Builders of welding cells and machine-tending lines need a floor-standing six-axis industrial robot arm to fit into their own machines. It carries a gripper or torch, reaches into fixtures and through small doors, and swings over its own base to set work down behind. It runs two shifts in dusty, splashed halls at up to 40 °C.

It bolts to the builders' floor plates: six M16 anchors evenly spaced on a 394 mm circle, with two 12 mm pins opposite each other on the same circle, midway between anchors. Tools fit ISO 9409-1-50-4-M6. An existing cabinet feeds it with 3 x 400 V through two leads, which end in a size 16B power plug and an M20 data plug. Fitters must be able to change the grease with the robot standing, swap the cable set without wiring on the robot, and free any single joint by hand.

The maker is a machine builder with its own machine shop. It can spend €15,000 at most on tooling for any one piece, and it cannot grind gear teeth.

| Target | Limit |
|---|---|
| Payload | 16 kg, centred up to 100 mm ahead of the tool face and 100 mm off its axis |
| User's gear on the forearm | 10 kg |
| Reach, waist axis to wrist centre | 1.6 m |
| Speed: three main axes / next two / tool | at least 140 / 300 / 550 deg/s |
| Waist | full turn, no dead sector |
| Elbow travel | at least 250° |
| Last 400 mm of the arm, held straight | passes an opening 210 mm wide, 135 mm high |
| Repeatability | ±0.1 mm |
| Mass | at most 300 kg |
| Motors, gears, electrics | IP54 |
| End stops, three main axes | stop a full-speed run-in (ISO 10218-1) |
| Volume | 300 a year |
| Cost to make, without cabinet | €15,000 |

## Design

## What full stretch asks

Two links of 680 mm, with the shoulder 250 mm ahead of the waist and the roll axis 105 mm above the elbow, reach 250 + 680 + √(680² + 105²) = 1,618 mm.

The tool face lies 158 mm beyond the wrist centre. At the shoulder the payload alone asks 16 × 9.81 × 1.53 = 240 N·m. With the arm's own weight I estimate 830 N·m: 240 at the elbow, 72 kg × 9.81 × 0.68 = 480 for what hangs there, and about 110 for the link arm. The payload's 100 mm overhang adds 16, and 10 kg on the forearm's front rail adds 10 × 9.81 × 0.78 = 76. That makes about 920 N·m.

## The choices that shape the arm

| Question | Chosen | Loses, and why |
|---|---|---|
| How to drive the elbow | motor and reducer at the elbow, link arm on one side | A parallel rod from the base locks when rod and crank line up, so it stays under 180° of travel; 250° is asked |
| Where the wrist's motors sit | three behind the elbow | One motor laid across the wrist takes 170 of the 210 mm opening. Two of 3.45 kg there add 2 × 3.45 × 9.81 × 0.89 = 60 N·m at the shoulder, more than the 40 that are left |
| How cables pass the waist | up through its middle | A motor on the axis fills that space; cables led round outside need a slack loop for more than a full turn |
| Large housings | sand castings | Permanent moulds for cored pieces this large exceed the tooling limit; weldments need more labour for the same curved box sections |

## A hollow waist that turns more than once

The waist motor stands 106 mm off the axis. A 26-tooth pinion and an 80-tooth centre gear drive a hollow 36.75:1 cycloidal reducer, 113:1 in all. A steel tube with a 57 mm bore carries the 24 and 16 mm trunks and keeps them out of the grease.

Hardened gears would have to be ground after quenching. The shop cannot do that, and buying it in works against the cost aim. I hob both gears from tempered 42CrMo4 and leave them unquenched; their flanks see an estimated 390 MPa of an allowed 700. Each tooth is thinned by 0.04 mm, so the gears' play at full reach is 0.08 / 80 / 36.75 × 1,618 = 0.044 mm.

A fixed stop cannot allow ±185°, because lug and stop have width. The column's lug therefore pushes a loose drag ring, which swings up to 51° to either side before its block meets an anvil on the base.

## Torque, axis by axis

Ratings are the lower of the reducer's own and motor torque × ratio × 0.8.

| Axis | Asked, static | Rated / peak | Motor speed at full axis speed |
|---|---|---|---|
| Waist | none from gravity | 900 / 2,450 N·m | 2,940 of 3,500 rpm |
| Shoulder | 920 N·m | 960 / 2,500 | 3,150 of 3,500 |
| Elbow | about 270 | 335 / 1,000 | 2,730 of 3,500 |
| Roll | 48 | 118 / 304 | 4,460 of 6,000 |
| Bend | 48 | 52 / 107 | 5,500 of 6,000 |
| Tool | 16 × 9.81 × 0.1 = 16 | 33 / 73 | 5,230 of 6,000 |

The 48 N·m is 16 × 9.81 × 0.277 for the payload at its worst offset, plus about 5 for the head. At the waist I estimate 170 kg·m² at full stretch, so the peak torque reaches full speed in about 0.2 s. The main bearings are inside the reducers. The roll reducer's crossed rollers allow 580 N·m of tilting and see about 140.

## Three drives through one slim wrist

Toothed belts turn three concentric shafts of 30, 20 and 10 mm. The outer one drives the roll reducer. The other two end in bevel pairs, and belts under the side covers take the motion on to the bend reducer and, by a third bevel pair, to the tool reducer. No motor or cable enters the wrist. Over the arm's last 400 mm it stays 188 mm wide over its covers and 120 mm high.

The four bevel shafts sit in like cartridges, and shims set their meshes. Two needle bearings inside the middle shaft support the inner one; I estimate its critical speed at 8,900 rpm against the 5,230 it runs.

Aluminium seats loosen when warm. The head's 52 mm bearing lets go at about 70 °C, so a spacer keeps it in and leaves 0.5 mm of float.

## Pieces, at 300 a year

| Pieces | Material | Process and what it asks |
|---|---|---|
| Foot, base, column, link arm | ductile iron | sand-cast, machined; 1.5° draft, 3 mm stock on most machined faces |
| Forearm, wrist body, head, side covers | aluminium A356 | the same; at equal walls, iron weighs 2.6 times as much far from the shoulder |
| Motor plate, head cap | 6061-T6 | milled |
| Roll housing, roll hub, nose cap, holder posts | 6061-T6 | turned |
| Pulleys | 7075-T6 | turned, teeth milled |
| Centre gear, pinion | 42CrMo4 | turned, hobbed |
| Concentric shafts | hardened shafting | bought ground, sawn, key seats milled |
| Cross and bend shafts, tool flange | 42CrMo4 | turned |
| Cable tube, sleeves, spacers, idler posts | C45 | turned |
| Connector box, lid, hatch cover | DC01 | laser-cut; the box folded |
| White ring | S235 | laser-cut, drilled |
| Drag ring, clamp rings, washers | S355 | laser-cut |
| Drag block; stop block | S355 | milled; sawn from bar |
| Sleeve shims; lid gasket; brake board | stainless 304; foam; FR4 | laser-cut; laser-cut; etched |

Motors, reducers, bevel gears, bearings, belts, buffers and connectors are bought. Two main motors are alike, as are the three wrist motors.

## Cables, grease and a trapped hand

The trunks twist through 185° over more than a metre, between clamps in the connector box and in the column. A conduit takes the harness over shoulder and elbow. Its four 21 mm plugs pass through the forearm one at a time, then a hinged fitting and a split gland close round it.

Waist grease goes in at the column's deck and leaves by a hose to a capped outlet in the drum. The head's bevel pair has a plug above and one below, because through a single one new grease could not push the old out. In the connector box, six buttons release one brake each, and only while the other hand holds an enabling button. The arm must be slung first, or it falls.

## Order of assembly

Drag ring, cable tube and white ring go on the base. The column follows with the waist reducer already in it, then the foot, the main motors and the link arm. The forearm, wrist and head are built on the bench, and the forearm is hung on as one unit. The harness and the connector box go on last. Waist buffers are changed through a hatch, and belts are tensioned by sliding their motors or, in the wrist, by idlers.

## Check against the brief

| Target | Verdict |
|---|---|
| Payload and forearm gear | to be tested: at rest it holds on estimated masses, but with less in hand than they are sure to, 920 of 960 N·m at the shoulder and 48 of 52 at the bend. Before release the pieces must be weighed, and mean torques and the life of reducers, belts and bearings worked out for two shifts; where they fall short, larger ones go in |
| Reach | met, 1,618 of 1,600 mm |
| Speeds | met: 156 / 330 / 615 of 140 / 300 / 550 deg/s |
| Waist | met, 370° of 360° |
| Elbow | met, 284° of 250°; with the link arm upright, the forearm points straight back over the base at 210° of its 250° upward |
| Opening | met, 188 × 120 of 210 × 135 mm |
| Repeatability | to be tested |
| Mass | limit met on estimate; the pieces add up to about 270 of 300 kg, against 235 for a robot of the same class. The larger buffers, stops and connector box asked for below must fit in the rest |
| IP54, 40 °C hall | to be tested; base and link arm are open inside and drain |
| End stops | missed as sized: the buffers take the drives' peak torque or a half-speed run-in. Full speed is to be tested, and the buffers are renewed after it. It brings 2² = 4 times the energy, so before that test and before release the buffers of all three axes, with all that takes their blow, must be resized for it, and the waist's hatch widened to match |
| Floor, tool and cabinet interfaces | met in size: six 18 mm holes for M16 and two of 12 mm for pins on 394 mm, four M6 on 50 mm, sockets 16B and M20; the cabinet's pin layout must still be asked for |
| Grease, joint release | joint release met by layout; grease missed: the three strain-wave reducers are sealed and have no grease plugs of their own. Before release each needs an inlet and an outlet that a fitter reaches from outside, and where these can enter the sealed units has to be worked out |
| Cable set | missed: nothing is crimped or soldered on the robot, but the trunks' finished contacts are clicked into their two sockets there. Before release the trunks must end in finished keyed plugs, as the harness does at the forearm; tube and glands must let these pass, and the connector box must grow to hold them and their sockets |
| Volume | met by layout: sand patterns, no permanent moulds. That each pattern with its core boxes stays under €15,000 isn't shown; the foundry must quote them |
| Cost | not costed; sand castings, unquenched gears and repeated motors and cartridges serve it, but all pieces and labour must be priced against €15,000 before release |

The model does not yet have the changes that this table asks for before release: it still has the buffers, the parts that take their blow and the waist's hatch at their present size, no grease plugs on the three strain-wave reducers, and a tube, glands and connector box made for trunks without finished plugs.

These weak spots stay open:
- The conduit's moving loops bend to about two diameters, so it is a wear part, whose life must be tested.
- It clears the link arm by only about 4 mm; its holders must move to give it more.
- The wrist axes are coupled, and the controller must correct for it; whether the existing cabinet's can is to be asked.
- The last three axes have software limits only; the brief asks stops on the main three.

design.py (build123d, millimetres) builds the pieces and their assembly, and ends with product, the parts list, where each made piece names the folder of its shop programs. Its other words: bodies: what moves as one, the first standing still; joins: how the copies of a body hold; joints: a tree, each at 0 in the pose drawn; stops: copies that meet at the end of a range; couples: gears, screws, belts and cables; followers: pushed along until they touch; cables: drawn only; order: each copy with the way it comes from, and how far; show: about six seconds of the product at work; stands: false if it is held, hung or bolted down; mounted: what a wall, door or bench holds; pushed: stays until it is moved on; yearly: how many are made in a year; spec: the ratings, loads, sizes and flows of such a product; drives: what moves each axis; tools: tool points with their payload; tolerances: datums, sizes and fits that matter, by piece. Part 1 of 5:

FILE: design.py
"""Six-axis floor robot, 16 kg payload, 1.6 m reach."""
import math
from bisect import bisect
from functools import cache
from itertools import accumulate, groupby
from types import SimpleNamespace as Sizes
from typing import NamedTuple

from build123d import *


# ---------------------------------------------------------------- standard sizes and machined features
PITCH = {3: 0.5, 4: 0.7, 5: 0.8, 6: 1, 8: 1.25, 10: 1.5, 12: 1.75, 36: 1.5}
CLEARANCE = {3: 3.4, 4: 4.5, 5: 5.5, 6: 6.6, 8: 9, 10: 11, 12: 13.5, 16: 18}
COUNTERBORE = {4: 8, 5: 9.5, 6: 11, 10: 18}
CAP_HEAD = {3: (5.5, 2.5), 4: (7, 3), 5: (8.5, 4), 6: (10, 5), 8: (13, 6), 10: (16, 8), 12: (18, 10)}  # ISO 4762: head, key
DRILL_POINT = math.tan(math.radians(20))  # height of a 140 degree point, per mm of radius
STOCK = 3  # on every cast face that is machined
LEAD = 0.5  # lead-in chamfer of seats and shaft ends
EDGE_BREAK = 0.4  # on cut edges that a hand meets; the programs cut it, and small pieces are tumbled
SLOT_TRAVEL = 2  # a dowel's slot is so much longer than wide
DRAFT = math.tan(math.radians(1.5))
NOTCH_W = 5  # an axis is at zero when a gauge key of this width drops into the notches on both sides of its joint


class Holes(NamedTuple):
    """A pattern of like holes. The face's z points out of the metal."""
    face: Plane
    at: list
    d: float
    depth: float
    kind: str  # drilled, tapped or reamed
    through: bool = True
    sink: tuple = ()  # counterbore: diameter, depth; depth 0 is a 90 degree countersink

    @property
    def drill(self):
        under = PITCH[self.d] if self.kind == "tapped" else 0.2 if self.kind == "reamed" else 0
        return round(self.d - under + 0.001, 1)

    @property
    def drill_depth(self):
        return self.depth if self.through else self.depth + {"tapped": 3 * PITCH.get(self.d, 1), "reamed": 2, "drilled": 0}[self.kind]


class Seat(NamedTuple):
    """A round bore with a flat floor. cored: its diameter as cast; a fit is finished to H7 and has a lead-in."""
    face: Plane
    d: float
    depth: float
    cored: float = 0
    fit: bool = True


class Land(NamedTuple):
    """A flat that is skimmed down to its face: a ring or disc, or with a length, a strip along the face's x."""
    face: Plane
    d: float
    inner: float = 0
    length: float = 0
    stock: float = STOCK


def tapped(face, at, m, depth, through=False):
    return Holes(face, at, m, depth, "tapped", through)


def clear(face, at, m, depth, sunk=0):
    return Holes(face, at, CLEARANCE[m], depth, "drilled", True, (COUNTERBORE[m], sunk) if sunk else ())


def reamed(face, at, d, depth, through=False):
    return Holes(face, at, d, depth, "reamed", through)


def housing(bearing, alloy=False):
    """The seat that grips a bearing's outer ring: N6, or in aluminium the tight end of N7, which is warmed for fitting."""
    return round(bearing[1] - (0.025 if alloy else 0.01 if bearing[1] < 40 else 0.02), 3)


def zero_notch(face, angle, r0, r1, depth):
    """A radial slot in a face; its cutter's middle runs from r0 to r1."""
    way = face.from_local_coords((*polar(1, angle), 0)) - face.origin
    return Land(Plane(face.from_local_coords((*polar((r0 + r1) / 2, angle), -depth)), way, face.z_dir), NOTCH_W, length=r1 - r0, stock=depth)


def dowel_slot(face, at, toward, d, depth):
    """A slot of the dowel's width, H7, that points toward the piece's round locator: it clocks the piece, and leaves the distance between the two free."""
    way = face.from_local_coords((*toward, 0)) - face.from_local_coords((*at, 0))
    return Land(Plane(face.from_local_coords((*at, -depth)), way, face.z_dir), d, length=SLOT_TRAVEL, stock=depth)


def polar(r, angle):
    return (r * math.cos(math.radians(angle)), r * math.sin(math.radians(angle)))


def pitch_circle(d, count, first=None):
    """Evenly spaced places; they straddle the x axis unless the first angle is given."""
    return [polar(d / 2, (180 / count if first is None else first) + 360 * k / count) for k in range(count)]


def corners(x, y):
    return [(x, y), (-x, y), (-x, -y), (x, -y)]


def flipped(places):
    """The same places, seen from the mating face."""
    return [(x, -y) for x, y in places]


CENTRE = [(0, 0)]


def up(z, x=0, y=0):
    return Plane((x, y, z), (1, 0, 0), (0, 0, 1))


def down(z, x=0, y=0):
    return Plane((x, y, z), (1, 0, 0), (0, 0, -1))


def near(y, x=0, z=0):
    return Plane((x, y, z), (1, 0, 0), (0, -1, 0))


def far(y, x=0, z=0):
    return Plane((x, y, z), (1, 0, 0), (0, 1, 0))


def front(x, y=0, z=0):
    return Plane((x, y, z), (0, 1, 0), (1, 0, 0))


def rear(x, y=0, z=0):
    return Plane((x, y, z), (0, 1, 0), (-1, 0, 0))


def facing(angle, r, z):
    """A plane that looks outward from the z axis at that angle; its y is up."""
    return Plane((*polar(r, angle), z), (*polar(1, angle + 90), 0), (*polar(1, angle), 0))


def turned(angle, x=0, y=0, z=0):
    """A level plane whose x points that way."""
    return Plane((x, y, z), (*polar(1, angle), 0), (0, 0, 1))


def flank(frame, x, y, side, z=0):
    """An upright plane through that place of a level frame, which looks toward its +y or -y; its x is up."""
    return Plane(frame.from_local_coords((x, y, z)), frame.z_dir, frame.y_dir * side)


def beside(face, y, out, r):
    """The circle of a rounded corner at y along an upright face, whose rim stands so far out of it."""
    return (*tuple(face.from_local_coords((0, y, out - r)))[:2], r)


def rounded_box(x0, x1, y0, y1, r):
    """The corner circles of a rounded rectangle."""
    return [(x1 - r, y0 + r, r), (x1 - r, y1 - r, r), (x0 + r, y1 - r, r), (x0 + r, y0 + r, r)]


def oval(length, width):
    return [((length - width) / 2, 0, width / 2), ((width - length) / 2, 0, width / 2)]


# ---------------------------------------------------------------- axes
SHOULDER_X, SHOULDER_Z = 250, 565  # axis 2, from the floor's middle
LINK_LENGTH, LINK_LEAN = 680, 30  # axis 2 to axis 3; the link arm leans back
ROLL_Z, FOREARM_LENGTH = 105, 680  # axis 4 above axis 3; axis 3 to the wrist centre
FLANGE_X = 158  # wrist centre to the tool face
WAIST_RANGE, SHOULDER_RANGE, ELBOW_RANGE = 185, (-65, 125), (-250, 34)  # the controller's limits; the shoulder's from upright
STOP_BEYOND = 3  # degrees from a limit to its stop
# Block buffers of 92 Shore A polyurethane on a steel foot; the shoulder's are of the waist's size, laid on their side.
# A run-in at half speed shortens each by a third at most
WAIST_BUFFER = Sizes(width=50, height=36, length=50, foot=6, m=5, screws=[(13, 0), (-13, 0)], r=146, z=262)
ELBOW_BUFFER = Sizes(width=24, height=42, length=32, foot=5, m=4, screws=[(0, 12), (0, -12)], r=114, z=115)
BLOCK_BUFFER = Sizes(width=36, height=50, length=50, foot=6, m=5, screws=[(0, 13), (0, -13)])

# ---------------------------------------------------------------- bought drives, to catalogue sizes
BIG_MOTOR = Sizes(square=130, pilot=110, spigot=4, bolts=pitch_circle(145, 4), m=8, hole=9, flange=12, body=130, notch=43, stator=135, brake=180, length=215, cap=100, shaft=22, reach=48, rotor=64, plug=38, plug_x=113, seal=115)
ELBOW_MOTOR = Sizes(square=110, pilot=95, spigot=4, bolts=pitch_circle(130, 4), m=8, hole=9, flange=10, body=110, notch=38, stator=100, brake=135, length=160, cap=84, shaft=19, reach=48, rotor=52, plug=32, plug_x=84, seal=99)
WRIST_MOTOR = Sizes(square=80, pilot=70, spigot=3, bolts=pitch_circle(90, 4), m=5, hole=7, flange=8, body=72, notch=25, stator=92, brake=136, length=170, cap=62, shaft=19, reach=44, rotor=38, plug=20, plug_x=48, seal=0)
MOTOR_KEY, MOTOR_KEY_UP = 6, 2.5  # DIN 6885 key 6 x 6, and how far it stands out of the shaft
# Cycloidal reducers: z from the output face toward the motor; the case's flange lies from "back" to "face".
WAIST_RV = Sizes(d=250, back=33, face=55, pilot=199, length=73, carrier=160, bore=68, seal=100, case_bolts=pitch_circle(233, 14), case_m=10, out_bolts=pitch_circle(126, 9, 0), out_m=12, out_depth=18, ratio=36.75)
SHOULDER_RV = Sizes(d=208, back=18, face=40, pilot=174, length=80, carrier=152, bore=26, seal=100, case_bolts=pitch_circle(192, 24), case_m=8, out_bolts=pitch_circle(124, 16), out_m=10, out_depth=18, ratio=121)
ELBOW_RV = Sizes(d=159, back=18, face=36, pilot=130, length=65, carrier=112, bore=26, seal=56, case_bolts=pitch_circle(146, 16), case_m=6, out_bolts=pitch_circle(80, 12), out_m=8, out_depth=16, ratio=105)
# Strain-wave reducers: z from the flange's seating face toward the ring.
WAVE_32 = Sizes(d=142, flange=24, pilot=96, tail=5, ring=110, length=51, spigot=0, hub=45, m=5, flange_bolts=pitch_circle(132, 12), ring_bolts=pitch_circle(100, 16))
WAVE_20 = Sizes(d=90, flange=12, pilot=68, tail=6, ring=70, length=24, spigot=40, hub=26, m=4, flange_bolts=pitch_circle(81, 8), ring_bolts=pitch_circle(61, 8))
WAVE_SPIGOT = 2.5
ROLL_RATIO, BEND_RATIO, TWIST_RATIO = 80, 100, 50
UNIT_GAP = 0.2  # between the fixed and the turning part of a bought unit
CORD, GROOVE_DEPTH, GROOVE_WIDTH = 2.5, 2, 3.4  # O-rings
# Ball bearings, all sealed and greased for life, and with C3 clearance where they sit in aluminium: bore, outside, width, outside of the inner ring.
B6000, B6804, B6906 = (10, 26, 8, 15.1), (20, 32, 7, 23.8), (30, 47, 9, 35.4)
B6002, B6808, B6816 = (15, 32, 9, 20.4), (40, 52, 7, 44), (80, 100, 10, 86)
NEEDLE, NEEDLE_SEAT = (10, 14, 10), 13.98  # HK1010; its drawn cup is pressed into an N6 seat
NEEDLE_SEAL = (10, 14, 3)  # SD 10 x 14 x 3, with two lips; it takes the same seat
# Retaining rings: bore, outside, width, gap. One of the two diameters is that of the groove.
CLIP_10, CLIP_20, CLIP_32, CLIP_PLAY = (9.6, 13.2, 1, 2), (19.2, 22.7, 1.2, 3), (28.4, 33, 1.5, 8), 0.1
SHIM_T = 0.5  # the middle one of a set from 0.3 to 0.7, by which each bevel gear is set to its mesh
BACKLASH, MITRE_BACKLASH = 0.04, 0.2  # off each tooth
MITRE = Sizes(module=1.5, teeth=24, face=7, hub=28, toe=14.5, key=23, screw=26.5, back=32)  # lengths from the apex
HOLLOW_MITRE = Sizes(keyway=25, key=32, back=40)  # a longer hub keeps its keyway from under its teeth

# ---------------------------------------------------------------- foot, base and white ring (floor frame)
FOOT_D, FOOT_RIM, FOOT_H = 428, 12, 30
FOOT_FLOOR = 6  # it only closes the drum
DRUM_D, COLLAR_D, COLLAR_Z, BASE_TOP = 354, 392, 226, 315
BASE_DECK = (216, 234)
WAIST_Z = 245  # output face of reducer 1
RING_D, RING_BORE, RING_T = 432, 334, 10
RING_SCREWS = pitch_circle(367, 10, 20)
FOOT_SCREWS, FOOT_DOWELS = pitch_circle(320, 8), pitch_circle(328, 2, 90)
TUBE_D, TUBE_BORE, TUBE_COLLAR, TUBE_TOP = 65, 57, 70, 395
BUSHING = Sizes(bore=51, d=74, flange=5, length=15)  # in each mouth of the tube; the upper one roofs the gap to the column
BOX_X, BOX_Z, BOX_W, BOX_H, BOX_DEPTH, BOX_LIP = -178, 125, 150, 116, 48, 18
GASKET_T, LID_Z, LID_NUT_D = 3, BOX_DEPTH + 2, 7.1  # the lid stops on four clinched standoffs, with its foam squeezed by a third
SHEET, BEND_R, CORNER_GAP = 2, 2, 0.5
# The two trunks: diameter, place in the box's back and in the waist's tube, and the gland that clamps each there: thread, across flats, saddle
TRUNKS = {"power": Sizes(d=24, at=(-12, -29), rise=8, m=32, across=36, saddle=(50, 30)), "data": Sizes(d=16, at=(18, 5.5), rise=-13, m=25, across=30, saddle=(38, 22))}
TRUNK_GLAND = Sizes(thread=8, hexagon=6, body=22, length=34, nut=5, squeeze=0.5)
HAND_WINDOW, WINDOW_DEPTH, EARTH_AT = rounded_box(-39, 39, -52, 26, 12), 22, (-48, -20)  # in the base's wall, behind the box
BOX_SCREWS, LID_SCREWS = corners(48, 43), corners(64.5, 42)
# The power socket is a size 16B bulkhead housing, 57 wide over its two levers, and has the lid's lower half to itself.
# The data socket has an M20 thread, and stands in the box's far wall, where a hand gets all round its plug's coupling ring
POWER_SOCKET = Sizes(v=-31.5, flange=(113, 43, 4), body=(93, 43, 29), cut=(82, 35), screws=corners(51.5, 16), over_levers=57, pivot=(30, 18), handle=(58, 26))
DATA_THREAD, DATA_AT = 20, (18, 24)
BOARD_OUTLINE = [(-54, -26), (6, -26), (6, -12), (54, -12), (54, 27), (-54, 27)]  # the data trunk's cores and the enabling button lie in its notch
BOARD_T, BOARD_V, STANDOFF = 1.6, 28, 25
BOARD_HOLES = [(36, 21.5), (-36, 21.5), (-36, -21), (36, -4)]
BOARD_PLUGS = {"brakes": (-14.25, -18), "encoders": (0, 22.8), "cell": (18, 22.8), "enable": (-17.5, 5.6)}
# On the board: each button releases one brake
BUTTONS, BUTTON_HOLE, BUTTON_GUARD = [(18 * (k - 2.5), 16) for k in range(6)], 11, 16
# In the lid: the other hand holds the enabling button, whose contact lies in the feed of all six
ENABLE = Sizes(at=(26, 14), m=12, bezel=17, high=6, deep=15, nut=(14, 2))
SWITCH_H, SWITCH_GAP = 5, 0.4  # a B3FS-1010P tact switch, and the free travel of a button over it
BUTTON_STEM = LID_Z - STANDOFF - BOARD_T - SWITCH_H - SWITCH_GAP
LAMP_AT, LIGHT_PIPE_D, LIGHT_PIPE_L = (-36, 2), 3, 23  # on the board: it is lit while the enabling contact is closed
CELL, CELL_AT, CELL_Z, CELL_FOOT = (14.5, 50.5), (46, -11), 16.5, 3  # size AA, in a clip on the box's back
# The waist turns more than once round: a cast lug under the column, with a buffer on each side, takes a drag ring's block along, up to one of two anvils on the base's deck.
# Buffer, block and anvil meet at one height, so nothing tips. At peak torque the lug bears 90 MPa, an anvil 110 and the ring 160 at most
DRAG = Sizes(z=236, t=15, hub=166, bore=167, d=216, reach=160)
DRAG_BLOCK = Sizes(inner=104, step=127, low=14, high=35, flare=24, dowel=12, dowels=[(116, 0), (149, 0)], screws=[(138, 11), (138, -11)])
LUG = Sizes(angle=19, half=14, bottom=239)  # each buffer lies along its chord, at that angle from the lug's middle
ANVIL = Sizes(inner=111, outer=125, length=48, top=265)
DRAG_SWING = WAIST_RANGE + STOP_BEYOND - 180 + LUG.angle + DRAG_BLOCK.flare
CHORD = WAIST_BUFFER.length / 2
LUG_FACES = [flank(turned(side * LUG.angle), WAIST_BUFFER.r, -side * CHORD, side, WAIST_BUFFER.z) for side in (1, -1)]
ANVIL_FRAMES = {side: turned(180 + side * (DRAG_SWING + DRAG_BLOCK.flare), z=BASE_DECK[1]) for side in (1, -1)}
# A hatch in the collar's far side shows anvil, block and lug; with the waist turned to it, each buffer is unscrewed and drawn out there
HATCH_ANGLE, HATCH_R, HATCH_Z, HATCH_DEPTH = 110, 197, 269, 24
HATCH_PAD = Sizes(half=68, high=82, taper=2)
HATCH_WINDOW, HATCH_OUTLINE, HATCH_SCREWS = rounded_box(-40, 40, -29, 29, 12), rounded_box(-64, 64, -37, 37, 5), corners(55, 18)
# Grease goes in at the column's deck, down through reducer 1 into a sump inside the carrier's O-ring, and by a hose to a capped outlet in the drum's far side
SUMP_D, DRAIN_ANGLE, DRAIN_R, DRAIN_D, DRAIN_Z, HOSE_D = 97, 100, 45, 6, 196, 10
ZERO_PIN_AT, ZERO_PIN_D = (-197, -36), 6  # at the zero of axis 1 a gauge pin goes up through the white ring's overhang into the column's lug
ANCHOR_CIRCLE = 394

FOOT_SOLE = Land(down(0), FOOT_D + 4, 280)
FOOT_TOP = Land(up(FOOT_H), DRUM_D + 6, 280)
FOOT_ANCHORS = Holes(up(FOOT_RIM), pitch_circle(ANCHOR_CIRCLE, 6), CLEARANCE[16], FOOT_RIM, "drilled", True, (35, 1.5))  # M16 floor anchors with washers
FLOOR_PINS = reamed(down(0), pitch_circle(ANCHOR_CIRCLE, 2, 60), 12, FOOT_RIM, True)  # they locate the robot on its floor plate
FOOT_HOLES = clear(down(0), FOOT_SCREWS, 10, FOOT_H, 11)
FOOT_DRAINS = clear(up(FOOT_RIM), corners(80, 80), 6, FOOT_FLOOR)
FOOT_PINS = reamed(up(FOOT_H), FOOT_DOWELS, 6, 10)

BASE_SOLE = Land(down(FOOT_H), DRUM_D + 4, 290)
BASE_UNDER = Land(down(BASE_DECK[0] - 2), 160, 40)
BASE_TAPS = tapped(down(FOOT_H), FOOT_SCREWS, 10, 20)
BASE_PIN = reamed(down(FOOT_H), FOOT_DOWELS[:1], 6, 11)
BASE_SLOT = dowel_slot(BASE_PIN.face, *FOOT_DOWELS[::-1], BASE_PIN.d, BASE_PIN.depth)
BASE_DRAINS = clear(up(BASE_DECK[1]), corners(98, 98), 6, BASE_DECK[1] - BASE_DECK[0] - 4)
BASE_RIM = Land(up(BASE_TOP), COLLAR_D + 4, 336)
BASE_BOSS = Land(up(WAIST_Z + 4), DRAG.hub + 10, 150)
BASE_LEDGE = Land(up(DRAG.z), DRAG.hub + 40, DRAG.hub, stock=WAIST_Z + 4 + STOCK - DRAG.z)
BASE_PILOT = Seat(up(WAIST_Z + 4), WAIST_RV.carrier, 4, 56)
BASE_SUMP = Seat(up(WAIST_Z), SUMP_D, 4, 56, False)  # the tube's collar lies on its floor
SUMP_WAY = Holes(up(WAIST_Z - BASE_SUMP.depth), [polar(DRAIN_R, DRAIN_ANGLE)], DRAIN_D, 15, "drilled")
SUMP_TAP = tapped(BASE_UNDER.face, flipped(SUMP_WAY.at), 10, 10)
OUTLET_TAP = tapped(facing(DRAIN_ANGLE, DRUM_D / 2, DRAIN_Z), CENTRE, 12, 14, True)
HATCH_PLANE = facing(HATCH_ANGLE, HATCH_R, HATCH_Z)
HATCH_TAPS = tapped(HATCH_PLANE, HATCH_SCREWS, 5, 10)
BASE_TUBE_SEAT = Seat(up(WAIST_Z - 4), TUBE_D, 28, 56)
BASE_HOLES = clear(up(WAIST_Z), WAIST_RV.out_bolts, 12, WAIST_Z - BASE_DECK[0] + 2)
BASE_RING_TAPS = tapped(up(BASE_TOP), RING_SCREWS, 8, 18)
BOX_PLANE = Plane((BOX_X, 0, BOX_Z), (0, -1, 0), (-1, 0, 0))
BASE_BOX_TAPS = tapped(BOX_PLANE, BOX_SCREWS, 5, 10)
BASE_EARTH_TAP, BASE_CLIP_TAP = (tapped(BOX_PLANE, [place], 5, 9) for place in (EARTH_AT, CELL_AT))

RING_HOLES = Holes(up(RING_T), RING_SCREWS, CLEARANCE[8], RING_T, "drilled", True, (17.9, 0))
RING_PIN = reamed(up(RING_T), [ZERO_PIN_AT], ZERO_PIN_D, RING_T, True)

# ---------------------------------------------------------------- column (floor frame)
# Rows up the column: z, rear x, front x, far side (-y), near side (-y), fullness.
COLUMN_ROWS = [(328, -167, 204, -167, 167, 2.1), (360, -165, 204, -165, 160, 2.2), (392, -160, 212, -148, 143, 2.5), (425, -152, 235, -105, 120, 3),
               (455, -144, 268, -66, 104, 3.5), (490, -136, 298, -41, 98, 4), (565, -130, 305, -32, 97, 4), (690, -130, 250, -32, 97, 4)]
COLUMN_PLANE = Plane((0, 0, 0), (0, 0, 1), (0, -1, 0))
COLUMN_WALL = 10
CHEEK = [(-190, 392), (-122, 437), (57, 592), (200, 660)]  # its sloping top edge
COLUMN_SOLE = WAIST_Z + WAIST_RV.face
GEAR_ROOM, DECK_Z, MOTOR_Z = (330, 369), 388, 392
COLUMN_RING_D = 256  # the ring that takes reducer 1
BARREL_D, BARREL_NEAR, BARREL_FAR = 224, -100, 36
SHOULDER_OUT, SHOULDER_MOTOR_Y = -110, 20  # output face of reducer 2; seating face of motor 2
MODULE, PINION_TEETH, GEAR_TEETH, GEAR_WIDTH, GEAR_Z = 2, 26, 80, 22, 333
PINION_ANGLE = 105
PINION_AT = polar(MODULE * (PINION_TEETH + GEAR_TEETH) / 2, PINION_ANGLE)
GEAR_SCREWS = pitch_circle(116, 6)  # their heads pass outside the gear's bearing
PAD_AT, PAD_SIZE, PAD_DEPTH = (-26, -150, 420), (100, 62), 12  # the lifting pad on the near cheek
PAD_OUTLINE, PAD_POCKET = rounded_box(-PAD_SIZE[0] / 2, PAD_SIZE[0] / 2, -PAD_SIZE[1] / 2, PAD_SIZE[1] / 2, 9), rounded_box(-27, 27, -24, 10, 7)
CHEEK_HOLE_AT, CHEEK_HOLE_D = (104, 432), 44
CHEEK_NOTCH, NOTCH_Y = rounded_box(158, 235, 414, 462, 5), -78  # in the near cheek, under the barrel
BARREL_LUG = rounded_box(-24, 6, 100, 130, 10)  # on top of the barrel
SKIRT_Z, ZERO_LUG = 318, (329, 338)  # the skirt runs in the white ring, the lug over it
# The shoulder's stop block stands on the link arm's inner side, so many degrees ahead of its middle line
STOP_BLOCK = Sizes(angle=28, r=128, out=5, length=66, width=35, height=50, seat=107, screws=[(12, 0), (-12, 0)])  # its middle lies so far out from its screws
STOP_BOSS, STOP_PAD = 26, 15  # inside the arm the boss spreads by so much, and joins the eye's floor and the flank
STOP_REACH = STOP_BLOCK.length / 2 + BLOCK_BUFFER.length
# The block's places at its two stops: x runs out from axis 2 through its middle. An anvil on the column meets the buffer at each
REAR_STOP, FORWARD_STOP = (Plane((SHOULDER_X, 0, SHOULDER_Z), (math.sin(a), 0, math.cos(a)), (0, -1, 0))
                           for a in (math.radians(limit + side * STOP_BEYOND + STOP_BLOCK.angle) for limit, side in zip(SHOULDER_RANGE, (-1, 1))))
STOP_ANVIL = Sizes(inner=96, outer=154, t=25, low=55, top=103)
REAR_ANVIL, FORWARD_ANVIL = (rounded_box(STOP_ANVIL.inner, STOP_ANVIL.outer, y, y + STOP_ANVIL.t, 3) for y in (STOP_REACH, -STOP_REACH - STOP_ANVIL.t))
REAR_ANVIL_WEB = [(106, 36, 4), (104, STOP_REACH + 19, 4), (64, 80, 4)]  # behind the cheek, it ties the anvil to the barrel
# The block's ways through the cheek's edge and the neck leave room for the buffer's stroke
STOP_WAY = Sizes(outer=160, floor=50)
REAR_WAY = [(STOP_WAY.outer, 0, 2), (STOP_WAY.outer, STOP_REACH + 4, 2), (103, STOP_REACH + 4, 2), (BARREL_D / 2 + 4, 0, 2)]
FORWARD_WAY = rounded_box(105, STOP_WAY.outer, -STOP_REACH, 0, 4)
CONDUIT_D, CLAMP_H, CLAMP_PITCH = 42, 26, 54
SIDE_CLAMP, REAR_CLAMP = near(-164, 70, 370), rear(-166, -52, 379)
CLAMP_PAD, MOTOR_BOSS_D = rounded_box(-14, 14, -36, 36, 6), 176  # under the side clamp; under motor 1
CLAMP_SCREWS = [(0, CLAMP_PITCH / 2), (0, -CLAMP_PITCH / 2)]
JUNCTION_SIZE, JUNCTION_SCREWS = (44, 64, 66), [(0, 39), (0, -39)]
# The harness ends at the forearm's junction in four keyed M17 plugs: place on its front, and the lead's diameter
ARM_PLUG = Sizes(m=17, thread=10, stem=14, d=21, length=48, leads=[(17, 16, 10), (17, 50, 10), (-17, 16, 8), (-17, 50, 8)])
# The waist's junction stands on two posts over the tube and grips both trunks
WAIST_JUNCTION = Sizes(length=72, width=64, height=76, ear=9, posts=[(-54, 0), (54, 0)], conduit=37)
WAY_COLLAR, EARTH_BOSS = (82, DECK_Z + 4), (-60, -68)  # both stand over the deck, which drains through its rear rim

COLUMN_FACE = Land(down(COLUMN_SOLE), 259, 186)
COLUMN_PILOT = Seat(down(COLUMN_SOLE), WAIST_RV.pilot, GEAR_ROOM[0] - COLUMN_SOLE + 1, WAIST_RV.pilot - 2 * STOCK)
COLUMN_BOSS = Seat(down(GEAR_Z + GEAR_WIDTH + 1), 140, 1, 60, False)
# The centre gear's bearing is pressed onto the gear on the bench. Its outer ring's load stands still, so that ring slides into an H7 seat, with retaining compound
COLUMN_BEARING = Seat(down(GEAR_Z + GEAR_WIDTH + 2), B6816[1] + 0.02, B6816[2], 60)
COLUMN_RELIEF = Seat(COLUMN_BEARING.face.offset(-B6816[2]), 93, 2, 60, False)
COLUMN_SEAL = Seat(COLUMN_RELIEF.face.offset(-2), 80, 8, 60)
COLUMN_WAY = Seat(COLUMN_SEAL.face.offset(-8), TUBE_D + 3, 20, 60, False)
COLUMN_TAPS = tapped(down(COLUMN_SOLE), WAIST_RV.case_bolts, 10, 21)
WAIST_MOTOR_FACE = Land(up(MOTOR_Z, *PINION_AT), 184)
WAIST_MOTOR_PILOT = Seat(WAIST_MOTOR_FACE.face, BIG_MOTOR.pilot, 5)
WAIST_MOTOR_WAY = Seat(WAIST_MOTOR_FACE.face.offset(-5), 62, 20, 0, False)
WAIST_MOTOR_TAPS = tapped(WAIST_MOTOR_FACE.face, BIG_MOTOR.bolts, 8, 15)
COLUMN_DRAIN = Land(up(DECK_Z - 1, -152, 40), 10, length=44, stock=MOTOR_Z + STOCK - DECK_Z + 1)
LUG_TAPS = [tapped(face, WAIST_BUFFER.screws, WAIST_BUFFER.m, 11) for face in LUG_FACES]
COLUMN_PIN = reamed(down(ZERO_LUG[0]), flipped([ZERO_PIN_AT]), ZERO_PIN_D, ZERO_LUG[1] - ZERO_LUG[0], True)
GREASE_TAP = tapped(up(DECK_Z), [(30, -75), (100, -40)], 10, DECK_Z - GEAR_ROOM[1], True)  # to fill and to vent; the outlet is in the base
POST_TAPS = tapped(up(DECK_Z), WAIST_JUNCTION.posts, 6, 13)
COLUMN_EARTH_TAP = tapped(up(WAY_COLLAR[1]), [EARTH_BOSS], 5, 10)
BARREL_FACE = Land(near(BARREL_NEAR, SHOULDER_X, SHOULDER_Z), BARREL_D + 2, 198)
BARREL_NOTCH = zero_notch(BARREL_FACE.face, LINK_LEAN - 90, 102, 114, 4)
BARREL_RECESS = Seat(BARREL_FACE.face, SHOULDER_RV.d + 2, SHOULDER_OUT + SHOULDER_RV.face - BARREL_NEAR, 202, False)
BARREL_PILOT = Seat(BARREL_FACE.face.offset(-BARREL_RECESS.depth), SHOULDER_RV.pilot, 43, 165)
BARREL_TAPS = tapped(BARREL_PILOT.face, SHOULDER_RV.case_bolts, 8, 16)
SHOULDER_MOTOR_FACE = Seat(far(SHOULDER_MOTOR_Y + 1, SHOULDER_X, SHOULDER_Z), 180, 1, 0, False)
SHOULDER_MOTOR_PILOT = Seat(far(SHOULDER_MOTOR_Y, SHOULDER_X, SHOULDER_Z), BIG_MOTOR.pilot, 5)
SHOULDER_MOTOR_WAY = Seat(SHOULDER_MOTOR_PILOT.face.offset(-5), 56, 20, 0, False)
SHOULDER_MOTOR_TAPS = tapped(SHOULDER_MOTOR_PILOT.face, BIG_MOTOR.bolts, 8, 15)
SHOULDER_DRAIN = tapped(SHOULDER_MOTOR_PILOT.face, [(0, 71)], 10, 26, True)  # grease goes in at the link arm's eye and out under the motor
PAD_FACE = Land(near(PAD_AT[1], PAD_AT[0], PAD_AT[2]), 72, length=60)
PAD_TAPS = tapped(PAD_FACE.face, corners(40, 20), 10, 14)
CHEEK_HOLE = Seat(near(-126, *CHEEK_HOLE_AT), CHEEK_HOLE_D, 44, 0, False)
SIDE_CLAMP_LAND, REAR_CLAMP_LAND = (Land(Plane(face.origin, (0, 0, 1), face.z_dir), 32, length=48, stock=4) for face in (SIDE_CLAMP, REAR_CLAMP))
SIDE_CLAMP_TAPS, REAR_CLAMP_TAPS = (tapped(face, CLAMP_SCREWS, 5, 12) for face in (SIDE_CLAMP, REAR_CLAMP))

# ---------------------------------------------------------------- link arm (x from axis 2 to axis 3, z outward from the robot's middle plane)
# Rows: x, half width, inner side, outer side, fullness.
LINK_ROWS = [(x, -half, half, inner, outer, n) for x, half, inner, outer, n in [
    (-105, 105, 107, 180, 6), (20, 104, 107, 190, 6.5), (70, 96, 108, 211, 7), (125, 85, 113, 228, 8), (190, 77, 122, 237, 9), (290, 70, 130, 239, 9),
    (440, 65, 131, 232, 9), (520, 65, 131, 223, 9), (600, 70, 130, 202, 7.5), (660, 75, 111, 181, 6.5), (757, 77, 111, 173, 6)]]
LINK_PARTING, LINK_WALL, LINK_FLOOR = 146, 7, 128
LOWER_EYE = [(0, 0, 78), (72, 0, 32)]
UPPER_EYE = [(LINK_LENGTH, 0, 54), (LINK_LENGTH - 70, 0, 23)]
LINK_PADS, LINK_PAD_SIZE = [(186, 242), (514, 231)], (66, 22)  # x and height
LINK_PAD_T = 17
ELBOW_OUT = -114  # output face of reducer 3
LINK_RIMS = [Land(down(-SHOULDER_OUT - 6), 178, 138), Land(down(-ELBOW_OUT - 6, LINK_LENGTH), 146, 100)]
LINK_PILOTS = [Seat(rim.face, unit.carrier, 6, unit.carrier - 2 * STOCK) for rim, unit in zip(LINK_RIMS, (SHOULDER_RV, ELBOW_RV))]
LINK_FLOORS = [Land(up(LINK_FLOOR), 148, 18), Land(up(LINK_FLOOR, LINK_LENGTH), 102, 18)]
LINK_HOLES = [clear(down(-SHOULDER_OUT), SHOULDER_RV.out_bolts, 10, LINK_FLOOR + SHOULDER_OUT), clear(down(-ELBOW_OUT, LINK_LENGTH), ELBOW_RV.out_bolts, 8, LINK_FLOOR + ELBOW_OUT)]
LINK_PLUGS = [tapped(holes.face, CENTRE, 10, holes.depth + STOCK, True) for holes in LINK_HOLES]
LINK_DRAINS = clear(down(100), [(x, y) for x in (96, LINK_LENGTH - 81) for y in (-11, 0, 11)], 6, 40)  # they also clamp it on the mill
LINK_PAD_LANDS = [Land(Plane((x, 0, z), (0, 1, 0), (0, 0, 1)), 40, length=50) for x, z in LINK_PADS]
LINK_PAD_TAPS = [tapped(land.face, [(-23, 0), (0, 0), (23, 0)], 6, 8) for land in LINK_PAD_LANDS]
LINK_NOTCHES = [zero_notch(LINK_RIMS[0].face, 180, 94, 107, 21), zero_notch(LINK_RIMS[1].face, 0, 73, 81, 17)]
STOP_GRIP = 21
BLOCK_SEAT = Land(Plane((*polar(STOP_BLOCK.r, -STOP_BLOCK.angle), STOP_BLOCK.seat), (*polar(1, 90 - STOP_BLOCK.angle), 0), (0, 0, -1)), STOP_BOSS + 6, length=30)
BLOCK_BOSS = oval(BLOCK_SEAT.length + STOP_BOSS, STOP_BOSS)
BLOCK_TAPS = tapped(BLOCK_SEAT.face, STOP_BLOCK.screws, 12, STOP_GRIP, True)
BLOCK_HOLES = clear(up(STOP_BLOCK.height), STOP_BLOCK.screws, 12, STOP_BLOCK.height)
BLOCK_END_TAPS = [tapped(end(side * STOP_BLOCK.length / 2, STOP_BLOCK.out, STOP_BLOCK.height / 2), BLOCK_BUFFER.screws, 5, 9) for end, side in ((front, 1), (rear, -1))]
# The forearm's lug meets a buffer beyond each of the elbow's limits; both stand on one cast anvil on the link arm's inner side
STOP_LUG = (93, 135, 4, 30, -126)  # on the forearm: x0, x1, z0, z1, near side
ELBOW_STOPS = [turned(-90 - LINK_LEAN - limit - side * STOP_BEYOND, LINK_LENGTH) for limit, side in zip(ELBOW_RANGE, (-1, 1))]  # the forearm's frame at each
ELBOW_ANVIL_FACES = [flank(frame, ELBOW_BUFFER.r, edge - side * ELBOW_BUFFER.length, side, ELBOW_BUFFER.z) for frame, edge, side in zip(ELBOW_STOPS, (STOP_LUG[3], STOP_LUG[2]), (-1, 1))]
ELBOW_ANVIL_TAPS = [tapped(face, ELBOW_BUFFER.screws, ELBOW_BUFFER.m, 9) for face in ELBOW_ANVIL_FACES]
ELBOW_ANVIL_Z = (105, 128)  # its top, and the foot of its faces
CLAMP_RING_T = 8
SHOULDER_RING = Sizes(d=146, bore=76, holes=clear(up(CLAMP_RING_T), SHOULDER_RV.out_bolts, 10, CLAMP_RING_T), post=tapped(up(CLAMP_RING_T), [(44, 0)], 6, CLAMP_RING_T, True))
ELBOW_RING = Sizes(d=100, bore=22, holes=clear(up(CLAMP_RING_T), ELBOW_RV.out_bolts, 8, CLAMP_RING_T), post=tapped(up(CLAMP_RING_T), [(-21, 0)], 6, CLAMP_RING_T, True))
POST_D, POST_H, HOLDER_H = 20, 20, 31

# ---------------------------------------------------------------- forearm (origin on axis 3)
REAR_X, NOSE_X = -121, 341
# Rows: x, underside, top, half width, fullness.
FOREARM_ROWS = [(x, low, high, -half, half, n) for x, low, high, half, n in [
    (REAR_X - STOCK, -58, 163, 100, 9), (-70, -58, 168, 100, 7.5), (-10, -56, 175, 98, 5.5), (45, -34, 173, 92, 4.2), (100, 14, 167, 80, 3.3),
    (150, 37, 166, 69, 2.6), (205, 42, 167, 64, 2.2), (275, 37, 173, 68, 2), (NOSE_X + STOCK, 32, 178, 73, 2)]]
FOREARM_PLANE = near(0)
FOREARM_WALL = 7
ELBOW_D, ELBOW_NEAR, ELBOW_MOTOR_Y = 173, -102, 6
GUSSET = [(0, 0, 84), (222, -70, -112), (232, 58, 12), (90, 58, 12)]
GUSSET_FLANK = Plane((135, -60, 60), z_dir=(0.4, -1, -0.15))  # it runs out into the tube
MOTOR_BAY = rounded_box(-63, 66, -130, 63, 12)  # the recess for motor 3
RAILS_X, RAIL_TOP, RAIL_T = (-110, 98), 184, 16
OVAL_PAD, EXIT_BOSS_D = oval(42, 20), 50
SCOOP = [(246, 112, 20), (284, 141, 5), (190, 141, 5)]
ENTRY_AT, ENTRY_Y, EXIT_Y = (150, 56), -74, 80
ENTRY_LEAN = 15  # the conduit leaves so far forward, which keeps it off the link arm with the forearm swung right over
BULKHEAD_X = -63
PLATE_T = 12
PLATE_OUTLINE = rounded_box(-100, 100, -58, 163, 22)
PLATE_SCREWS = [(-46, 154), (46, 154), (-91, 47), (91, 47), (91, -12), (52, -49), (0, -49), (0, 154)]
PLATE_DOWELS = [(91, 18), (-22, 154)]
REAR_TEETH, WRIST_TEETH, BELT_PITCH, BELT_W, BELT_T, TEETH_W, RIM_W = 28, 24, 5, 9, 1.6, 11, 1.5  # HTD 5M
SHORT_SPAN, LONG_SPAN = 55, 130  # belts 250-5M and 400-5M
MOTORS_AT = {"roll": (-SHORT_SPAN, ROLL_Z), "bend": (SHORT_SPAN, ROLL_Z), "twist": (-SHORT_SPAN, ROLL_Z - math.sqrt(LONG_SPAN ** 2 - SHORT_SPAN ** 2))}
BELTS_X = {"twist": -117, "bend": -102, "roll": -89}  # rear edges of the pulleys' teeth
ARM_JUNCTION = far(102, -68, 113)

ELBOW_FACE = Land(near(ELBOW_NEAR), ELBOW_D + 2, 140)
ELBOW_NOTCH = zero_notch(ELBOW_FACE.face, 90 + LINK_LEAN, 77, 86, 3)
ELBOW_RECESS = Seat(ELBOW_FACE.face, ELBOW_RV.d + 1, ELBOW_OUT + ELBOW_RV.face - ELBOW_NEAR, 152, False)
ELBOW_PILOT = Seat(ELBOW_FACE.face.offset(-ELBOW_RECESS.depth), ELBOW_RV.pilot, 32, 120)
ELBOW_TAPS = tapped(ELBOW_PILOT.face, ELBOW_RV.case_bolts, 6, 15)
ELBOW_MOTOR_FLAT = rounded_box(-57, 57, -57, 100, 12)
ELBOW_MOTOR_PILOT = Seat(far(ELBOW_MOTOR_Y), ELBOW_MOTOR.pilot, 5)
ELBOW_MOTOR_WAY = Seat(far(ELBOW_MOTOR_Y - 5), 52, 24, 0, False)
ELBOW_MOTOR_TAPS = tapped(far(ELBOW_MOTOR_Y), ELBOW_MOTOR.bolts, 8, 17)
ELBOW_DRAIN = tapped(down(-87, 0, -29), CENTRE, 10, 34, True)
GUSSET_SLOPE = math.atan2(GUSSET[1][1], GUSSET[1][0]) - math.acos((GUSSET[0][2] - GUSSET[1][2]) / math.hypot(*GUSSET[1][:2]))
GUSSET_OUT = Vector(math.cos(GUSSET_SLOPE), 0, math.sin(GUSSET_SLOPE))
GUSSET_TAPS = tapped(Plane(GUSSET_OUT * GUSSET[0][2], (-GUSSET_OUT.Z, 0, GUSSET_OUT.X), GUSSET_OUT - (0, DRAFT, 0)), [(68, 10), (100, 10)], 10, 15)  # for a hose bracket, blanked by two screws
BELT_ROOM_TAP = tapped(down(-55, -108, -78), CENTRE, 10, 30, True)
ENTRY = Plane((ENTRY_AT[0], ENTRY_Y, ENTRY_AT[1]), (*polar(1, ENTRY_LEAN), 0), (*polar(1, ENTRY_LEAN - 90), 0))
EXIT = far(EXIT_Y, ENTRY_AT[0] + ENTRY_Y * math.tan(math.radians(ENTRY_LEAN)), ENTRY_AT[1])  # the harness crosses to the far side
ENTRY_FACES = [Land(face, 58) for face in (ENTRY, EXIT)]
ENTRY_TAPS = [tapped(land.face, CENTRE, 36, 14) for land in ENTRY_FACES]  # M36 x 1.5
ENTRY_WAYS = [Holes(land.face, CENTRE, 34.5, EXIT_Y + 5, "drilled") for land in ENTRY_FACES]  # they meet in the middle
ARM_JUNCTION_LAND = Land(Plane(ARM_JUNCTION.origin, (0, 0, 1), (0, 1, 0)), 63, length=60)
ARM_JUNCTION_TAPS = tapped(ARM_JUNCTION, JUNCTION_SCREWS, 5, 10)
ARM_EARTH_TAP = tapped(ARM_JUNCTION, [(16, -39)], 5, 10)
PORT_LAND = Seat(near(-99, -71, 112), 48, 2, 0, False)
PORT = Seat(PORT_LAND.face.offset(-PORT_LAND.depth), 40, 14, 0, False)
OVAL_FACE = Land(near(-72, 290, 100), 40, length=24)
OVAL_TAPS = tapped(OVAL_FACE.face, [(-12, 0), (0, 0), (12, 0)], 5, 6)
REAR_FACE = rear(REAR_X)
REAR_TAPS = tapped(REAR_FACE, flipped(PLATE_SCREWS), 6, 15)
REAR_PINS = reamed(REAR_FACE, flipped(PLATE_DOWELS), 6, 11)
BULKHEAD_FACE = Land(rear(BULKHEAD_X, 0, ROLL_Z), 62)
BULKHEAD_SEAT = Seat(BULKHEAD_FACE.face, housing(B6906, True), B6906[2])
BULKHEAD_WAY = Seat(BULKHEAD_FACE.face.offset(-B6906[2]), 42, 11, 0, False)
NOSE_FACE = Land(front(NOSE_X, 0, ROLL_Z), 150, 80)
NOSE_PILOT = Seat(NOSE_FACE.face, WAVE_32.pilot, WAVE_32.tail + 1, 88)
NOSE_TAPS = tapped(NOSE_FACE.face, WAVE_32.flange_bolts, 5, 13)
RAIL_LANDS = [Land(Plane((x, 0, RAIL_TOP), (0, 1, 0), (0, 0, 1)), 40, length=100) for x in RAILS_X]
RAIL_TAPS = tapped(up(RAIL_TOP), [(x, y) for x in RAILS_X for y in (-30, 30)], 8, 10)  # for 10 kg of the user's gear

# The motor plate lies with its inner face on z = 0; its x and y are the forearm's y and z.
PLATE_HOLES = clear(up(0), PLATE_SCREWS, 6, PLATE_T)
PLATE_PIN = reamed(up(0), PLATE_DOWELS[1:], 6, PLATE_T, True)
PLATE_SLOT = dowel_slot(PLATE_PIN.face, *PLATE_DOWELS, PLATE_PIN.d, PLATE_T + 0.5)
BELT_TRAVEL, MOTOR_WASHER = 1, (5.3, 10, 1)  # each motor slides so far either way under its screws, to tension its belt
PLATE_PILOTS = [Seat(up(0, *at), WRIST_MOTOR.pilot + 2 * BELT_TRAVEL, PLATE_T + 0.5, 0, False) for at in MOTORS_AT.values()]
PLATE_TAPS = tapped(up(0), [(x + u, y + v) for x, y in MOTORS_AT.values() for u, v in WRIST_MOTOR.bolts], 5, PLATE_T, True)
PLATE_WINDOW = Seat(up(0, 36, 14), 70, PLATE_T + 0.5, 0, False)  # through it the belts are guided onto the motors' pulleys and their tension is measured
PLATE_BEARING = Seat(up(0, 0, ROLL_Z), housing(B6000, True), B6000[2])
PLATE_RELIEF = Seat(up(-B6000[2], 0, ROLL_Z), 22, 1.5, 0, False)

# ---------------------------------------------------------------- axis 4: two turned rings and three shafts, one inside the other
# The reducer's flange is clamped between the forearm's nose and the housing, whose skirt covers it. Its bearing allows 580 N m of tilting moment
TUBE_OD, HOUSING_L, HOUSING_GAP = 146, 44, 0.5
HUB_X, ROOT_X = NOSE_X + HOUSING_L + 1, 412
HUB_L, HUB_RECESS, HUB_PILOT, SNOUT_D = ROOT_X - HUB_X, 6, 56, 42
FAR_SPAN, NEAR_SPAN = 200, 150  # belts 525-5M and 430-5M
# The hollow mitre gear bears on the hub bearing's inner ring through a spacer, which is faced to suit its mesh
GEAR_SPACER_L = 5
HUB_BEARING_X = FOREARM_LENGTH - FAR_SPAN - HOLLOW_MITRE.back - GEAR_SPACER_L - B6804[2]
HUB_SEAT = HUB_BEARING_X - HUB_X
SNOUT_L = HUB_SEAT + B6804[2] + 4
ROOT_SCREWS = [polar(65.5, side + k) for side in (90, 270) for k in (-29, -11, 11, 29)]
ROOT_DOWEL = [(37, 0)]
HOUSING_HOLES = clear(up(HOUSING_L), WAVE_32.flange_bolts, 5, HOUSING_L - WAVE_32.flange, 11)
HOUSING_NOTCH, HUB_NOTCH = (zero_notch(face, 0, TUBE_OD / 2 - 1, TUBE_OD / 2 + 4, 8) for face in (up(HOUSING_L), down(0)))
HUB_HOLES = clear(up(HUB_L), WAVE_32.ring_bolts, 5, HUB_L - HUB_RECESS, 9)
HUB_TAPS = tapped(up(HUB_L), ROOT_SCREWS, 5, 14)
HUB_PIN = reamed(up(HUB_L), ROOT_DOWEL, 6, 10)
# Shafts, all of ground shafting: diameter, bore, ends along the forearm, the middles of their keys, and the rear faces of their retaining rings
OUTER_SHAFT = Sizes(d=30, bore=24, ends=(-80, 380), keys=(-71, 326))
MIDDLE_SHAFT = Sizes(d=20, bore=13, ends=(-103, FOREARM_LENGTH - FAR_SPAN - MITRE.toe), keys=(-95.5, FOREARM_LENGTH - FAR_SPAN - HOLLOW_MITRE.key), clip=HUB_BEARING_X - CLIP_20[2])
# The inner shaft is located by the nose bearing, beside its gear; its rear bearing floats.
NOSE_BEARING_X = -119  # from the wrist centre
NOSE_RACE, GEAR_BACK = FOREARM_LENGTH + NOSE_BEARING_X, FOREARM_LENGTH - NEAR_SPAN - MITRE.back
INNER_SHAFT = Sizes(d=10, ends=(-129, NOSE_RACE + B6000[2] + 3), keys=(-111.5, FOREARM_LENGTH - NEAR_SPAN - MITRE.key), clips=(GEAR_BACK - SHIM_T - CLIP_10[2], NOSE_RACE - CLIP_10[2], NOSE_RACE + B6000[2]))
# Grooves: diameter, from, to. A groove's play lies under what its ring holds.
MIDDLE_GROOVE = (CLIP_20[0], MIDDLE_SHAFT.clip, HUB_BEARING_X + CLIP_PLAY)
INNER_GROOVES = [(CLIP_10[0], x - CLIP_PLAY * ahead, x + CLIP_10[2] + CLIP_PLAY * (not ahead)) for x, ahead in zip(INNER_SHAFT.clips, (False, False, True))]
# A needle bearing in each end of the middle shaft lifts the inner shaft's first critical speed to 8,900 rpm; it runs at 5,200
NEEDLE_SEAL_X = MIDDLE_SHAFT.ends[1] - NEEDLE_SEAL[2]  # a lip seal in the mouth keeps the wrist's grease out of the bore, and so off the belts
NEEDLES_X = (MIDDLE_SHAFT.ends[0] + 70, NEEDLE_SEAL_X - 0.5 - NEEDLE[2])
SLIP = 0.02  # a hub's play on its shaft
FLOAT = 0.5  # the room that a floating bearing has along its shaft

# ---------------------------------------------------------------- wrist body and covers (origin at the wrist centre)
WRIST_ROOT, ROOT_T, WRIST_TUBE = ROOT_X - FOREARM_LENGTH, 8, 120
ROOT_GROOVE, ROOT_GROOVE_Z = 10, 52  # milled behind the flange, for the screws' heads
FORK_R, FORK_IN, BELT_FLOOR, FORK_OUT, FORK_RIM = 53, 51, 59, 72, 13
SIDE_OUTLINE = [(0, 0, FORK_R), (-190, FORK_R - 30, 30), (-241, 22, 16), (-241, -22, 16), (-190, 30 - FORK_R, 30)]
CROTCH = (-86, -134)  # on the axis, and 60 above it
COVER_H, COVER_ROOM, COVER_GRIP = 22, 18, 11
COVER_LEVELS = [(0, 0), (8, 0.4), (13, 1.8), (17, 4.5), (20, 8.5), (21.5, 12), (COVER_H, 15)]  # height, inset
COVER_SCREWS = [(46.5, 0), *[(-62 * k, side * 46.5) for k in range(4) for side in (1, -1)], (-245, 29), (-245, -29)]

COVER_HOLES = clear(up(COVER_H), COVER_SCREWS, 4, COVER_H, COVER_H - COVER_GRIP)
SLEEVE_D, SLEEVE_START, SLEEVE_END, SLEEVE_FLANGE = 40, MITRE.back + 2, BELT_FLOOR + 6, 62  # from the bevels' apex
SLEEVE_SCREWS = pitch_circle(51, 4)
SLEEVE_HOLES = clear(up(SLEEVE_END), SLEEVE_SCREWS, 4, SLEEVE_END - BELT_FLOOR - SHIM_T)
PULLEY_AT, WASHER_D, WASHER_T = 70, 41, 2.5  # the wrist pulleys' teeth, from the middle plane
SHAFT_D, SHAFT_END, KEY, KEY_L, KEY_SUNK = 10, PULLEY_AT + TEETH_W - 0.5, 3, 12, 1.8  # DIN 6885 key 3 x 3
CROSS_KEYS, BEND_KEYS, BEND_SHAFT_START = (MITRE.key, 72), (42, 72), 33
# An idler runs on the back of each wrist belt; its post slides 2 either way round its screw, to tension the belt
IDLER_AT, IDLER_BORE, IDLER_WASHER = {"far": (-110, 14), "near": (-110, 13)}, 10, (6.4, 17, 3)

ROOT_FACE = Land(rear(WRIST_ROOT), TUBE_OD + 6, 44, stock=5)
ROOT_PILOT = Seat(ROOT_FACE.face, HUB_PILOT, 26, 48)
ROOT_HOLES = clear(ROOT_FACE.face, ROOT_SCREWS, 5, ROOT_T)
ROOT_PIN = reamed(ROOT_FACE.face, ROOT_DOWEL, 6, 11)
NOSE_CAP_D, NOSE_CAP_T, NOSE_SPIGOT, NOSE_CAP_SCREWS = 46, 4, 7, pitch_circle(37, 2, 0)  # in the fork's crotch
NOSE_CAP_X = NOSE_BEARING_X + B6000[2] + NOSE_SPIGOT
NOSE_CAP_FACE = Land(front(NOSE_CAP_X), NOSE_CAP_D + 2, stock=CROTCH[0] - NOSE_CAP_X)
NOSE_CAP_TAPS, NOSE_CAP_HOLES = tapped(NOSE_CAP_FACE.face, NOSE_CAP_SCREWS, 4, 9.5), clear(up(NOSE_CAP_T), NOSE_CAP_SCREWS, 4, NOSE_CAP_T)
NOSE_BEARING = Seat(NOSE_CAP_FACE.face, housing(B6000, True), NOSE_SPIGOT + B6000[2])
NOSE_WALL = 6
NOSE_WAY = Seat(front(NOSE_BEARING_X), 22, NOSE_WALL + 1, 0, False)
FORK_NOTCH = zero_notch(front(FORK_R), 180, FORK_IN - 3, FORK_IN + 10, 2)
SIDE_FACES = {"near": near(-FORK_OUT), "far": far(FORK_OUT)}
SIDE_FLOORS = {side: face.offset(BELT_FLOOR - FORK_OUT) for side, face in SIDE_FACES.items()}
SIDE_TAPS = {side: tapped(face, COVER_SCREWS, 4, 11) for side, face in SIDE_FACES.items()}
CROSS_FACES = {"near": near(-BELT_FLOOR, -NEAR_SPAN), "far": far(BELT_FLOOR, -FAR_SPAN)}
CROSS_SEATS = {side: Seat(face, SLEEVE_D, 26) for side, face in CROSS_FACES.items()}
CROSS_TAPS = {side: tapped(face, SLEEVE_SCREWS, 4, 9.5) for side, face in CROSS_FACES.items()}
FORK_SEATS = {side: Seat(face, SLEEVE_D, 12) for side, face in SIDE_FLOORS.items()}
FORK_TAPS = tapped(SIDE_FLOORS["near"], SLEEVE_SCREWS, 4, BELT_FLOOR - FORK_IN, True)
FORK_HOLES = clear(SIDE_FLOORS["far"], WAVE_20.ring_bolts, 4, BELT_FLOOR - FORK_IN)
IDLER_TAPS = {side: tapped(SIDE_FLOORS[side], [at], 6, 13) for side, at in IDLER_AT.items()}
WRIST_PLUGS = [tapped(up(FORK_R), [(-170, -37)], 10, 34, True), tapped(down(-WRIST_TUBE / 2), [(-175, 0)], 10, 14, True)]  # to fill, closed by a relief plug, and to drain

# ---------------------------------------------------------------- head, cap and tool flange (origin at the wrist centre)
HEAD_R, HEAD_HALF, HEAD_H, HEAD_STEPS = 54, 48, 116, (70, 92)
FLANGE_D, FLANGE_T = 106, 20
HEAD_X = FLANGE_X - FLANGE_T - WAVE_20.length
CAP_OUTLINE, CAP_T, CAP_NOSE, CAP_L = rounded_box(-50, 50, -HEAD_H / 2, HEAD_H / 2, 14), 7, 98, 23
CAP_SCREWS = corners(41, 37) + corners(28, 48)
CAP_HOLES = clear(up(CAP_T), CAP_SCREWS, 5, CAP_T)
CAP_DOWEL = [(45, 27)]  # the reducer's flange centres the cap, and this dowel clocks it
CAP_SLOT = dowel_slot(down(0), *flipped(CAP_DOWEL), *CENTRE, 4, CAP_T + 0.5)
CAP_NOTCH, FLANGE_NOTCH = (zero_notch(face, 0, CAP_NOSE / 2 + 1, FLANGE_D / 2 + 3, 6) for face in (up(CAP_L), down(0)))
HEAD_NOTCH = zero_notch(near(-HEAD_HALF), 0, 57, 65, 2)
CAP_BORE = Seat(up(CAP_L), WAVE_20.d, CAP_L + 0.5)
HEAD_RECESS = Seat(far(HEAD_HALF), WAVE_20.d + 4, HEAD_HALF - FORK_IN + WAVE_20.length, 84, False)
HEAD_BEND_PILOT = Seat(far(FORK_IN - WAVE_20.length), WAVE_20.pilot, 8, 62)
HEAD_BEND_TAPS = tapped(HEAD_BEND_PILOT.face, WAVE_20.flange_bolts, 4, 10)
HEAD_BEARING = Seat(near(-HEAD_HALF), housing(B6808, True), B6808[2], 42)
HEAD_WAY = Seat(HEAD_BEARING.face.offset(-B6808[2]), 48, 7, 42, False)
HEAD_FACE = Land(front(HEAD_X), 150, 54, stock=5)
HEAD_TWIST_PILOT = Seat(front(HEAD_X), WAVE_20.pilot, HEAD_X - BELT_FLOOR, 62)
HEAD_SLEEVE_SEAT = Seat(front(BELT_FLOOR), SLEEVE_D, 38, 34)
HEAD_SLEEVE_TAPS = tapped(front(BELT_FLOOR), SLEEVE_SCREWS, 4, 10)
HEAD_TWIST_TAPS = tapped(front(HEAD_X), WAVE_20.flange_bolts, 4, 10)
HEAD_CAP_TAPS = tapped(front(HEAD_X), CAP_SCREWS, 5, 15)
HEAD_PIN = reamed(front(HEAD_X), CAP_DOWEL, CAP_SLOT.d, 9)
HEAD_PLUGS = [tapped(face, CENTRE, 10, 24, True) for face in (down(-HEAD_R, 0, -10), up(HEAD_R, 0, -10))]  # to drain and to fill the third bevel pair's grease
